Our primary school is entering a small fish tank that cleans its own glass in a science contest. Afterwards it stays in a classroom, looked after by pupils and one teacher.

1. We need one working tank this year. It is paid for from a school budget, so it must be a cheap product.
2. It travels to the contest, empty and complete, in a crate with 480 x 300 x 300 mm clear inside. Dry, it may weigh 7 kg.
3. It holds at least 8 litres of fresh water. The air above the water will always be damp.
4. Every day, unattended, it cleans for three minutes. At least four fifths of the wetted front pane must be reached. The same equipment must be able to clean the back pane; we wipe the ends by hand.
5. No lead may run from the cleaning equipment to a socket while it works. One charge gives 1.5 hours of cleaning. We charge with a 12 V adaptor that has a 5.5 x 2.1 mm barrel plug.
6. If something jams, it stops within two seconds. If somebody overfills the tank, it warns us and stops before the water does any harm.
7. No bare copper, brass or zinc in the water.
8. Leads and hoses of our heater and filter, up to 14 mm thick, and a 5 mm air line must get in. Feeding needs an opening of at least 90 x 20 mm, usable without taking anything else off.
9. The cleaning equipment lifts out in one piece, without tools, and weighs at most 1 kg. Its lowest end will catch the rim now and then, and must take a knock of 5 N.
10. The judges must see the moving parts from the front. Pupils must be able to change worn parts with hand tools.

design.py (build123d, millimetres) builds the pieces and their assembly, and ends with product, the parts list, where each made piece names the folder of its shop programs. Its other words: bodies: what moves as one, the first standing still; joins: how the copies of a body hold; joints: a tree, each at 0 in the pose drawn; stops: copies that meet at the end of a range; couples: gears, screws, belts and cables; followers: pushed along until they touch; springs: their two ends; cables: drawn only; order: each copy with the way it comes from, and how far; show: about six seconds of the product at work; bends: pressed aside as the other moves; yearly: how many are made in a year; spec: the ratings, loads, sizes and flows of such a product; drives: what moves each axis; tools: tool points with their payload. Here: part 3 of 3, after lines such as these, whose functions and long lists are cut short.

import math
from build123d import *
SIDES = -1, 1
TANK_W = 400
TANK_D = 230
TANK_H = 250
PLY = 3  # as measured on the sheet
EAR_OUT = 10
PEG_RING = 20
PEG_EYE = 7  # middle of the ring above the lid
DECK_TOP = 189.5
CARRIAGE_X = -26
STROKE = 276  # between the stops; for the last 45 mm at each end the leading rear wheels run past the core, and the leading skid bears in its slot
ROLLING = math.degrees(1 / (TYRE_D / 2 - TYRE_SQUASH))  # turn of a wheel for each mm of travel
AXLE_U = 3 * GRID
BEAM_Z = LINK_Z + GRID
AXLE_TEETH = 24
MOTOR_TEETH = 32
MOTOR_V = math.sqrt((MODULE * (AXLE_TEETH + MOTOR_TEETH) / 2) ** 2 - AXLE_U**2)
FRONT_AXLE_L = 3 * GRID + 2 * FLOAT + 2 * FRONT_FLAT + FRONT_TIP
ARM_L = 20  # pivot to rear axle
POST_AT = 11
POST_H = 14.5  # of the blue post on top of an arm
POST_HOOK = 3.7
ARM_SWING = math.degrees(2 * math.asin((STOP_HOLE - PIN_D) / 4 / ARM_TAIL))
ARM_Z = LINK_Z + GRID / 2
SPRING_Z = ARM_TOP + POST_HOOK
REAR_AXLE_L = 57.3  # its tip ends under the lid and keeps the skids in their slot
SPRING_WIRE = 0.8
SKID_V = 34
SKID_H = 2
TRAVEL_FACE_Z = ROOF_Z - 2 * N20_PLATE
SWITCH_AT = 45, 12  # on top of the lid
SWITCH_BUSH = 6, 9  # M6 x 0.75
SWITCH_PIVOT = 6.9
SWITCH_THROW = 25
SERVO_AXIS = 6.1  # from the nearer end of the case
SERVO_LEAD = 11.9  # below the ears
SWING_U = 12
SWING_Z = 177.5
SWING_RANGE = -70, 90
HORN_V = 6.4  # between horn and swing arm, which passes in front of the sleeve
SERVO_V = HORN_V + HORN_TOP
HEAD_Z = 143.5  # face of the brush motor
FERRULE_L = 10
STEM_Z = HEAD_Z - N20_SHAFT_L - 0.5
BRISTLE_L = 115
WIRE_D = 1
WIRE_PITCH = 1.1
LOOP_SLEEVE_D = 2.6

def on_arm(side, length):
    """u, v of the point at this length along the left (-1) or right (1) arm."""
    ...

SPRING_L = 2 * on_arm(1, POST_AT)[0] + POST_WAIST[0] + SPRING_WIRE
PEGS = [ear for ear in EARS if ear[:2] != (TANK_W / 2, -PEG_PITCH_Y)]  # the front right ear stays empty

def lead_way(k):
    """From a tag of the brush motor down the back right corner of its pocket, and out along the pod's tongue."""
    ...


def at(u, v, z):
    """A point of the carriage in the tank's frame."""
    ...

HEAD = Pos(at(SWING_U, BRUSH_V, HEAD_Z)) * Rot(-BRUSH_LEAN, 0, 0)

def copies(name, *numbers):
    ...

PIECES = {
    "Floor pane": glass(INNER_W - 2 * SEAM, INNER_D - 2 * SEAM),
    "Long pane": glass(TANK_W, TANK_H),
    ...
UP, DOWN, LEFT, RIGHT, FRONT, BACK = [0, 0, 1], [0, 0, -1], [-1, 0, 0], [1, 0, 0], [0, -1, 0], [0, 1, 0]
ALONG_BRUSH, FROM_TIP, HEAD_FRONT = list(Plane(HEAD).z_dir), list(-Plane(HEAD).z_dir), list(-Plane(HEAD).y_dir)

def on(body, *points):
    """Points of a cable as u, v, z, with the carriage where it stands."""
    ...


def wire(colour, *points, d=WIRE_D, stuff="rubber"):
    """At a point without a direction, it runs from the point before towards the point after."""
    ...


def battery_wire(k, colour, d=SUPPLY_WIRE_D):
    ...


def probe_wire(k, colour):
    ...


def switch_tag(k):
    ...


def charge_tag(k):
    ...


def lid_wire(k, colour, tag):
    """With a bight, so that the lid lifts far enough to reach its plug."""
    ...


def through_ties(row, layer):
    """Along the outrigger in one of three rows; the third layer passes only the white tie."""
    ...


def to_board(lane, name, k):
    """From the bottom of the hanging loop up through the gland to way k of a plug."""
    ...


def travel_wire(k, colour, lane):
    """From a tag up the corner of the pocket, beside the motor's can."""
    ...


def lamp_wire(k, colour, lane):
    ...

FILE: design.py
def brush_lead(k):
    """Between the pod's tie and the black one it hangs free under the servo, in a bight of 50 mm; the swing needs 39 at most"""
    lead = lead_way(k).moved(HEAD)
    inside = [("head", edge @ 0, edge % 0) for edge in lead.order_edges()] + [("head", lead @ 1, lead % 1)]
    bight = (11.5, 21, 154 - k, [-1, 0.5, -0.2]), (4, 30 + k, 157 - k, [0, 1, 0.8]), (11.5, 35.5 + k, 167.5 - k, [1, 0.1, 0.5])
    return [*inside, *on("carriage", *bight), *through_ties(0, 1 - k)]


def servo_lead(k):
    v, z = SERVO_V + SERVO_LEAD, SWING_Z + WIRE_PITCH * (k - 1)
    return [*on("carriage", (SWING_U + SERVO_AXIS, v, z, RIGHT), (25 + k / 2, v - 0.5, z + 0.5), (31 + k, v, 168.5 + k / 2, [1, 0, -2])), *through_ties(k, 2)]


def sleeved(colour, lead, span, sleeve, plug):
    """A wire that runs in one piece from its drive to the board, and the soft black sleeve that is slid over it in the loop."""
    a, b, c = map(Vector, sleeve)
    inside = on("tank", (*a, b - a), (*b, c - a), (*c, c - b))
    return [wire(colour, *lead, *on("tank", *span), *inside, *to_board(*plug)), wire("black", *inside, d=LOOP_SLEEVE_D)]

# Supply: one protected 2S pack, 7.4 V, 3 A, in the sealed bay -> J1 -> 2.5 A fuse F1 -> J2 -> toggle switch on the lid, which breaks the battery's line itself.
#   Lever right: run. Lever left: every drive and the controller are cut off.
# Charging: any adaptor of 9 to 18 V -> capped socket -> J2 -> 0.5 A resettable fuse F2 -> blocking diode D1 -> LTC4002 (U10), 8.4 V and 0.26 A -> F1 -> pack.
#   U10 reads the pack's thermistor on J1, and stops outside 0 to 50 deg C. D1 keeps the socket dead, and blocks a plug of the wrong polarity.
#   U10 needs 8.9 V behind F2 and D1, so the adaptor to order is one of 12 V; one of 9 V gives only a part charge.
# Water level: 6 mm over the fill line the water bridges the probe on J6. Q2 then sounds the buzzer, whichever way the lever stands, and Q3 has U1 stop all drives.
# Nine wires hang from the gland in a loop 250 mm long, which follows the carriage behind the brush; the right end of the stroke needs 208 mm.
#   The loop dips into the water, so it has no joint: each wire is one length of 0.14 mm2 fine-stranded tinned copper in polyether PUR, rated for permanent
#   immersion, from its plug in the bay to the motor's tag, the lamp's leg or the pad inside the servo's cover. Gland and outrigger take its pull.
# Rail 7.4 V, 0.3 A at work and 2.1 A with all three drives stalled: DRV8833 (U2), limited to 0.74 A a bridge and pulsed to a mean of 6 V.
#   Bridge A -> J3 ways 3 and 4 -> gland, hanging loop, outrigger, cleat -> travel motor, 0.67 A stalled.
#   Bridge B -> J4 -> gland, hanging loop, outrigger, bight, the pod's tongue -> brush motor, 0.67 A stalled.
# Rail 5 V, 2 A, from the step-down converter U4, which U1 switches on only for a run: the nine Hall switches, U5 to U9 with U11 to U14 between them, and
#   J5 (pulse, 5 V, return through a shunt) -> gland, hanging loop, outrigger -> servo, 0.8 A stalled, with its own potentiometer.
# Logic 5 V, 5 mA, from a regulator of its own (U3): ATtiny1616 (U1). U1 -> 1 k -> J3 ways 1 and 2 -> hanging loop, cleat -> lamp.
#   Its 17 pins: one each for U5 to U9, one for the joined open-drain outputs of U11 to U14, 3 for the shunts, 3 for U2, which wakes with the 5 V rail
#   and turns the brush one way only, and one each for the servo, U4, the lamp, Q3 and the pack's voltage.
# U1 makes a run of 3 minutes at switching on and then once a day; in between, the board draws 25 uA. It skips the run below 7 V, and blinks the lamp.
#   A run first hangs the brush plumb, which is clear everywhere, and finds one of U5 to U9. U1 times the way outwards from the last one, so that slip only
#   leaves the carriage short of the end pane; it reverses 6 mm after the magnet has left an outer switch, and swings the brush no further than each place allows:
#   -19 degrees at the left stop, -28 and -58 at the first and third switches, the whole range in the middle, 43 and 18 at the seventh and ninth, and 10 at the right stop.
#   A run ends after a stall of 1 s at any of the three shunts, or when the Hall switches haven't changed for 1.5 s of travel. There is no brake or fan.
CABLES = [
    battery_wire(0, "white", d=WIRE_D),
    battery_wire(1, "black"),
    battery_wire(2, "red"),
    lid_wire(0, "yellow", charge_tag(0)),
    lid_wire(1, "black", charge_tag(-1)),
    lid_wire(2, "red", switch_tag(0)),
    lid_wire(3, "orange", switch_tag(-1)),
    probe_wire(0, "blue"),
    probe_wire(1, "blue"),
    travel_wire(0, "#161616", 5),
    travel_wire(1, "#d4c04a", 7),
    lamp_wire(0, "#c8ccc8", 4),
    lamp_wire(1, "#2f5a34", 8),
    *sleeved("#dcdcd6", brush_lead(0), [(54.5, 35, 140.5)], [(68.5, 36.5, 121), (74, 36.5, 112), (81, 36.5, 104)], (2, "brush", 0)),
    *sleeved("#aab2b6", brush_lead(1), [(52.5, 33, 141)], [(68, 34, 116.5), (73.5, 34, 109.5), (80.5, 34, 103)], (3, "brush", 1)),
    *sleeved("#2a1c16", servo_lead(0), [(48.5, 33, 140), (54.5, 33, 125.5)], [(63, 33, 116), (68.5, 33, 106), (80, 33, 100.5)], (1, "servo", 2)),
    *sleeved("#b02a22", servo_lead(1), [(53.5, 34, 149), (64.5, 34, 134.5)], [(71, 34, 123), (76.5, 34, 114), (82.5, 34, 105)], (0, "servo", 1)),
    *sleeved("#e0802c", servo_lead(2), [(54.5, 36, 150.5), (66.5, 36, 136.5)], [(73, 36.5, 125), (79, 36.5, 115), (84.5, 36.5, 105)], (6, "servo", 0)),
    wire(  # catch cord of the head
        "white",
        *on("carriage", (-6.5, -4, 194, [-0.3, -1, 0.3]), (-6.5, -8.5, 199, [0.3, 0, 1]), (0, -8.5, 204.7, RIGHT), (6.2, -8.5, 197, DOWN), (5.8, -12, 175, [-0.2, 0, -1])),
        *on("head", (-1.5, -11, 165.5, [-0.2, 0.6, -1]), (-0.5, -4.5, 162, [0.7, 1, 0]), (4.3, -1, 165.5, [1, 0, 0.6])),
        d=1.3, stuff="nylon",
    ),
]


def put(*names, come=UP, travel=40, **more):
    return {"put": [n for name in names for n in ([name] if isinstance(name, str) else name)], "from": come, "travel": travel, **more}


def tyred(n):
    return {"group": f"wheel {n}", "steps": [put(f"Wheel-{n}"), put(f"Tyre-{n}", travel=10)]}


def glued(names, *others):
    return [[name, other, "glue"] for name in ([names] if isinstance(names, str) else names) for other in others]


PANES = ["Floor pane-1", *copies("Long pane", 1, 2), *copies("End pane", 1, 2)]
WALLS = [*copies("Long wall", 1, 2), *copies("End wall", 1, 2)]
TAB_WALLS = [*copies("Long wall", 1, 1, 1, 2, 2, 2), *copies("End wall", 1, 2)]
LEVER_WAY = Vector(UP).rotate(Axis.Y, -SWITCH_THROW / 2)
KEY_WAYS = [FRONT] * 3 + [BACK] * 3 + [LEFT, RIGHT]
AXLES = {  # body: axle and what is pressed on it
    "left drive axle": ("Front axle-1", "Bush-1", "Axle gear-1", *copies("Wheel", 1, 2, 3, 4)),
    "right drive axle": ("Front axle-2", "Bush-2", "Axle gear-2", *copies("Wheel", 5, 6, 7, 8)),
    "left rear axle": ("Rear axle-1", *copies("Wheel", 9, 10)),
    "right rear axle": ("Rear axle-2", *copies("Wheel", 11, 12)),
}
PLUGS = {f"{name} plug-1": f"{name} socket-1" for name in ("Carriage", "Small", "Head", "Probe", "Battery", "Lid")}

BODIES = {
    "tank": PANES,
    "carriage": [
        "Foot-1", "Link frame-1", "Middle beam-1", "Top frame-1", *copies("Skid", 1, 2), *copies("Insert", *range(1, 7)), *copies("Stack screw", 1, 2, 3, 4), *copies("Pivot pin", 1, 2),
        *copies("Stop pin", 1, 2), *copies("E-clip", 3, 4), "Magnet-1", "Cleat tie-1", "Arm spring-1", "Travel gearbox-1", "Travel motor-1", *copies("Motor screw", 1, 2),
        "Lamp-1", "Lamp dome-1", "Hanger-1", "Hanger screw-1", "Servo holder-1", "Holder screw-1", "Servo case-1", "Tapping screw-1", "Lead tie-1", "Wire tie-1",
    ],
    "motor gear": ["Travel shaft-1", "Motor gear-1", "Grub screw-2"],
    "left arm": ["Arm-1", "Spring post-1"],
    "right arm": ["Arm-2", "Spring post-2"],
    **{body: [*parts, *(part.replace("Wheel", "Tyre") for part in parts if "Wheel" in part)] for body, parts in AXLES.items()},
    "head": [
        "Servo output-1", "Servo horn-1", "Horn screw-1", "Swing arm-1", *copies("Arm screw", 1, 2), *copies("Pod screw", 1, 2), "Motor pod-1", "Brush gearbox-1", "Brush motor-1",
        "Potting-1", *copies("Motor screw", 3, 4), "Pod tie-1", "Steady-1", "Tapping screw-2",
    ],
    "brush": ["Brush shaft-1", "Coupling-1", "Grub screw-1", "Short grub screw-1", "Brush stem-1", "Bristles-1"],
    "switch lever": ["Switch lever-1"],
}
BODIES["left rear axle"] += ["Thrust washer-1", "E-clip-1"]
BODIES["right rear axle"] += ["Thrust washer-2", "E-clip-2"]
BODIES["left drive axle"] += ["E-clip-5"]
BODIES["right drive axle"] += ["E-clip-6"]

JOINS = [
    *glued(PANES, "Silicone seam-1"),
    *[["Lid-1", pane, "rests"] for pane in PANES[1:]],
    *glued(copies("Peg", *range(1, len(PEGS) + 1)), "Lid-1"),
    *glued(["Gasket-1", "Vent-1"], "Lid-1"),
    *glued("Hatch plug-1", "Hatch-1"),
    ["Hatch-1", "Lid-1", "rests"],
    ["Charge cap-1", "Charge socket-1", "press"],
    *glued(WALLS, "Deck-1"),
    *[[f"Key-{n}", wall, "press"] for n, wall in enumerate(2 * TAB_WALLS, 1)],  # wedged on two sides, and pulled out by hand
    *glued("Core wrap-1", *copies("Long wall", 1, 2), "Deck-1"),
    *glued("Magnet-1", "Link frame-1"),
    *[[f"Spring post-{n}", f"Arm-{n}", "glue"] for n in (1, 2)],
    *glued("Guide plate-1", "Deck-1"),
    *glued(["Lamp dome-1", "Lamp-1"], "Top frame-1"),
    *glued("Potting-1", "Motor pod-1", "Brush motor-1"),
    *[[f"Insert-{n}", "Foot-1" if n < 6 else "Servo holder-1", "press"] for n in range(1, 7)],  # knurled, and melted in
    *[[part, parts[0], "press"] for parts in AXLES.values() for part in parts[1:]],  # on flat and knurl; the lower front hubs on the plain flat, over an E-clip
    *[[f"Tyre-{n}", f"Wheel-{n}", "press"] for n in range(1, 13)],  # stretched by 6 % into the groove
    *[[name, "Control board-1", "solder"] for name in PLUGS.values()],
    *[[plug, socket, "press"] for plug, socket in PLUGS.items()],  # held by their contacts and friction locks
    ["Cleat tie-1", "Link frame-1", "tie"],
    ["Pod tie-1", "Motor pod-1", "tie"],
    *[[tie, "Servo holder-1", "tie"] for tie in ("Lead tie-1", "Wire tie-1")],
    *[[tie, name, "tie"] for tie in copies("Battery tie", 1, 2) for name in ("Battery-1", "Bay-1")],
]

JOINTS = [
    {"name": "travel", "type": "slide", "on": "tank", "moves": "carriage", "at": at(0, SKID_V, DECK_TOP), "axis": RIGHT, "range": [-STROKE / 2 - CARRIAGE_X, STROKE / 2 - CARRIAGE_X]},
    {"name": "swing", "type": "hinge", "on": "carriage", "moves": "head", "at": at(SWING_U, HORN_V, SWING_Z), "axis": FRONT, "range": SWING_RANGE},
    {"name": "spin", "type": "hinge", "on": "head", "moves": "brush", "at": list(HEAD.position), "axis": ALONG_BRUSH},
    {"name": "motor gear", "type": "hinge", "on": "carriage", "moves": "motor gear", "at": at(0, MOTOR_V, TRAVEL_FACE_Z), "axis": UP},
    {"name": "main switch", "type": "hinge", "on": "tank", "moves": "switch lever", "at": [*SWITCH_AT, TANK_H + SWITCH_PIVOT], "axis": BACK, "range": [0, SWITCH_THROW]},
]
for side, hand in zip(SIDES, ("left", "right")):
    JOINTS += [
        {"name": f"{hand} drive axle", "type": "hinge", "on": "carriage", "moves": f"{hand} drive axle", "at": at(side * AXLE_U, 0, BEAM_Z), "axis": UP},
        {"name": f"{hand} arm", "type": "hinge", "on": "carriage", "moves": f"{hand} arm", "at": at(*on_arm(side, 0), ARM_Z), "axis": [0, 0, side], "range": [-ARM_SWING, ARM_SWING]},
        {"name": f"{hand} rear axle", "type": "hinge", "on": f"{hand} arm", "moves": f"{hand} rear axle", "at": at(*on_arm(side, ARM_L), ARM_Z), "axis": UP},
    ]

ORDER = [
    put("Floor pane-1"),
    put(copies("End pane", 1, 2), travel=TANK_H),
    put("Long pane-1", come=FRONT),
    put("Long pane-2", come=BACK),
    {"put": ["Silicone seam-1"], "in_place": "poured"},  # laid as a bead before each pane is set
    *[tyred(n) for n in range(1, 13)],
    {"group": "board", "steps": [put("Control board-1"), put(list(PLUGS.values()), come=BACK, travel=10)]},
    {"group": "bay", "steps": [
        put("Bay-1"),
        put("Gland body-1", "Gland ring-1", "Gland insert-1", "Gland dome-1", travel=70),
        put("Gland nut-1", come=DOWN, travel=15),
        put("Battery-1", travel=60),
        {"put": copies("Battery tie", 1, 2), "in_place": "tied"},
        put("@board", travel=50),
    ]},
    {"group": "hatch", "steps": [put("Hatch-1"), put("Hatch plug-1", come=DOWN, travel=10)]},
    {"group": "lid", "steps": [
        put("Lid-1"),
        {"put": ["Switch body-1", "Switch lever-1"], "path": [[0, 0, -SWITCH_BUSH[1] - 1], list(-15 * LEVER_WAY)]},
        {"put": ["Switch nut-1"], "path": [[0, 0, SWITCH_BUSH[1] - PLY + 1], list(15 * LEVER_WAY)]},
        put("Charge socket-1", travel=25),
        put("Charge nut-1", come=DOWN, travel=20),
        put("Charge cap-1", travel=10),
        put("Vent-1", travel=10),
        put("Gasket-1", come=DOWN, travel=20),
    ]},
    *[{"group": f"drive axle {n}", "steps": [put(f"Front axle-{n}"), put(f"Axle gear-{n}", travel=20), put(f"@wheel {4 * n - 1}", travel=15), put(f"@wheel {4 * n}", travel=15)]} for n in (1, 2)],
    *[{"group": f"arm {n}", "steps": [
        put(f"Rear axle-{n}"),
        put(f"@wheel {7 + 2 * n}", come=DOWN, travel=15),
        put(f"Thrust washer-{n}", travel=REAR_AXLE_L),
        put(f"Arm-{n}", travel=REAR_AXLE_L),
        put(f"E-clip-{n}", come=come, travel=10),
        put(f"Spring post-{n}", travel=10),
        put(f"@wheel {8 + 2 * n}", travel=15),
    ]} for n, come in ((1, LEFT), (2, RIGHT))],
    {"group": "top", "steps": [
        put("Top frame-1"),
        put("Travel gearbox-1", "Travel motor-1", "Travel shaft-1", come=DOWN),
        put(copies("Motor screw", 1, 2), travel=10),
        put("Lamp-1", come=FRONT, travel=10),
        put("Lamp dome-1", come=FRONT, travel=10),
    ]},
    {"group": "hanger", "steps": [
        put("Servo holder-1"),
        put("Insert-6", travel=10),
        put("Hanger-1", travel=10),
        put("Holder screw-1", travel=20),
        put("Servo case-1", "Servo output-1", come=RIGHT),
        put("Tapping screw-1", come=FRONT, travel=20),
    ]},
    {"group": "head", "steps": [
        put("Motor pod-1"),
        put("Brush gearbox-1", "Brush motor-1", "Brush shaft-1", come=ALONG_BRUSH),
        put(copies("Motor screw", 3, 4), come=FROM_TIP, travel=15),
        put("Swing arm-1"),
        put(copies("Pod screw", 1, 2), come=BACK, travel=15),
        {"put": ["Potting-1"], "in_place": "poured"},
        {"put": ["Pod tie-1"], "in_place": "tied"},
        put("Coupling-1", come=FROM_TIP, travel=10),
        put("Grub screw-1", come=HEAD_FRONT, travel=10),
        put("Steady-1", come=FROM_TIP),
        put("Tapping screw-2", come=HEAD_FRONT, travel=15),
        put("Brush stem-1", "Bristles-1", come=FROM_TIP, travel=15),
        put("Short grub screw-1", come=HEAD_FRONT, travel=10),
        put("Servo horn-1", come=BACK, travel=15),
        put(copies("Arm screw", 1, 2), come=FRONT, travel=15),
    ]},
    {"group": "carriage", "steps": [
        put("Foot-1"),
        put(copies("Insert", 1, 2, 3, 4), travel=10),
        put("Insert-5", come=FRONT, travel=10),
        put(copies("Skid", 1, 2), come=DOWN, travel=10),
        put(copies("E-clip", 3, 4), come=BACK, travel=10),
        put("Link frame-1", travel=10),
        put("Magnet-1", come=BACK, travel=10),
        put("@arm 1", come=[-1, 1, 0]),
        put("Pivot pin-1", "Stop pin-1", travel=REAR_AXLE_L),
        put("@arm 2", come=[1, 1, 0]),
        put("Pivot pin-2", "Stop pin-2", travel=REAR_AXLE_L),
        put("Middle beam-1", travel=10),
        put("@top", travel=REAR_AXLE_L),
        put(copies("Stack screw", 1, 2, 3, 4)),
        {"put": ["Cleat tie-1"], "in_place": "tied"},
        {"put": ["Arm spring-1"], "path": [[0, 0, POST_H - POST_HOOK + SPRING_WIRE], [0, 40, 0]]},  # stretched by a spring hook, under the rear wheels and down the posts into their waists
        put("Motor gear-1", travel=15),
        put("Grub screw-2", come=BACK, travel=10),
        *[put(f"@drive axle {n}", travel=FRONT_AXLE_L) for n in (1, 2)],
        put(copies("Bush", 1, 2), come=DOWN, travel=20),
        *[put(f"@wheel {n}", come=DOWN, travel=15) for n in (1, 2, 5, 6)],
        put(copies("E-clip", 5, 6), come=FRONT, travel=15),
    ]},
    {"group": "cleaner", "steps": [
        put("Deck-1"),
        put(copies("Long wall", 1, 2)),
        put(copies("End wall", 1, 2), travel=90),
        *[put(f"Key-{n}", come=come, travel=15) for n, come in enumerate(KEY_WAYS, 1)],
        put("@bay", travel=80),
        put("Probe body-1", "Probe ring-1", copies("Probe electrode", 1, 2), travel=140),
        put("Probe nut-1", come=DOWN, travel=65),
        put("Core wrap-1", travel=80),
        put("Guide plate-1", come=FRONT),
        {"put": ["@carriage"], "path": [[0, 0, SKID_H], [0, -60, 0]]},
        put("@hanger", come=FRONT, travel=50),
        put("Hanger screw-1", come=FRONT, travel=15),
        put("@head", come=FRONT),
        put("Horn screw-1", come=FRONT, travel=15),
        put(list(PLUGS), come=BACK, travel=15),
        {"put": ["Lead tie-1", "Wire tie-1"], "in_place": "tied"},
        put("@lid"),
        *[put(f"Key-{n}", come=come, travel=15) for n, come in enumerate(KEY_WAYS, 9)],
        put(copies("Peg", *range(1, len(PEGS) + 1)), travel=25),
    ]},
    put("@cleaner", travel=TANK_H),  # turned end for end, it scrubs the back pane
    put("@hatch", travel=15),
]

BRUSH_MIDDLE, BRUSH_TIP = (list((HEAD * Pos(0, 0, STEM_Z - HEAD_Z - FERRULE_L - share * BRISTLE_L)).position) for share in (0.5, 1))

product = {
    "name": "Self-cleaning fish tank",
    "yearly": 1,  # a school's contest entry
    "pieces": PIECES,
    "bodies": BODIES,
    "joins": JOINS,
    "joints": JOINTS,
    "stops": [
        {"joint": "travel", "at": -STROKE / 2 - CARRIAGE_X, "between": ["Skid-1", "Guide plate-1"]},
        {"joint": "travel", "at": STROKE / 2 - CARRIAGE_X, "between": ["Skid-2", "Guide plate-1"]},
        *[{"joint": f"{hand} arm", "at": end * ARM_SWING, "between": [f"Arm-{n}", f"Stop pin-{n}"]} for n, hand in enumerate(("left", "right"), 1) for end in SIDES],
    ],
    "couples": [  # the power runs from the motor's gear through both front axles to the tyres; the chain is listed from the travel backwards
        {"follows": "left drive axle", "drive": "travel", "ratio": -ROLLING, "between": ["Long pane-1", "Tyre-1"], "friction": True},
        {"follows": "motor gear", "drive": "left drive axle", "ratio": -AXLE_TEETH / MOTOR_TEETH, "between": ["Motor gear-1", "Axle gear-1"]},
        {"follows": "right drive axle", "drive": "motor gear", "ratio": -MOTOR_TEETH / AXLE_TEETH, "between": ["Axle gear-2", "Motor gear-1"]},
        {"follows": "left rear axle", "drive": "travel", "ratio": ROLLING, "between": ["Core wrap-1", "Tyre-9"], "friction": True},
        {"follows": "right rear axle", "drive": "travel", "ratio": ROLLING, "between": ["Core wrap-1", "Tyre-11"], "friction": True},
    ],
    "followers": [
        {"joint": "left arm", "between": ["Tyre-9", "Core wrap-1"], "toward": 1},
        {"joint": "right arm", "between": ["Tyre-11", "Core wrap-1"], "toward": 1},
    ],
    "bends": [["Bristles-1", "Long pane-1"]],
    "springs": [{"copy": "Arm spring-1", "from": ["left arm", at(-SPRING_L / 2, on_arm(1, POST_AT)[1], SPRING_Z)], "to": ["right arm", at(SPRING_L / 2, on_arm(1, POST_AT)[1], SPRING_Z)]}],
    "drives": [
        {"joint": "travel", "by": ["Travel motor-1", "Travel shaft-1"], "rated": 3.6, "peak": 7, "speed": 31},  # 0.08 N m through 32:24 at 90 %; the tyres slip at 7 N
        {"joint": "swing", "by": ["Servo case-1", "Servo output-1"], "rated": 0.06, "peak": 0.18, "speed": 600},
        {"joint": "spin", "by": ["Brush motor-1", "Brush shaft-1"], "rated": 0.03, "peak": 0.12, "speed": 600},
    ],
    "tools": [{"on": "Brush stem-1", "at": BRUSH_MIDDLE, "payload_kg": 0.03}],
    "cables": CABLES,
    "order": ORDER,
    "show": [
        {"move": {"main switch": SWITCH_THROW}, "seconds": 0.2},
        {"light": True, "seconds": 0.1},
        {"move": {"travel": -108, "spin": 2100}, "seconds": 3.5, "steady": True},
        {"move": {"swing": -20, "spin": 2280}, "seconds": 0.3, "steady": True},
        {"move": {"swing": 70, "spin": 2880}, "seconds": 1, "steady": True},
        {"move": {"travel": -65, "swing": 20, "spin": 3720}, "seconds": 1.4, "steady": True},
    ],
    "spec": {
        "size": [TANK_W + 2 * EAR_OUT, TANK_D + 2 * EAR_OUT, TANK_H + PLY + PEG_EYE + PEG_RING / 2],
        "grams": 5500,  # an estimate, dry
        "volts": 7.4, "watts": 2.5, "run_hours": 1.5,
        "loads": [
            {"on": "Brush stem-1", "newtons": 0.5, "way": BACK, "at": BRUSH_MIDDLE},  # from the glass
            {"on": "Brush stem-1", "newtons": 5, "way": BACK, "at": BRUSH_TIP},  # a knock on the rim, as the cleaner is lifted out
        ],
    },
}
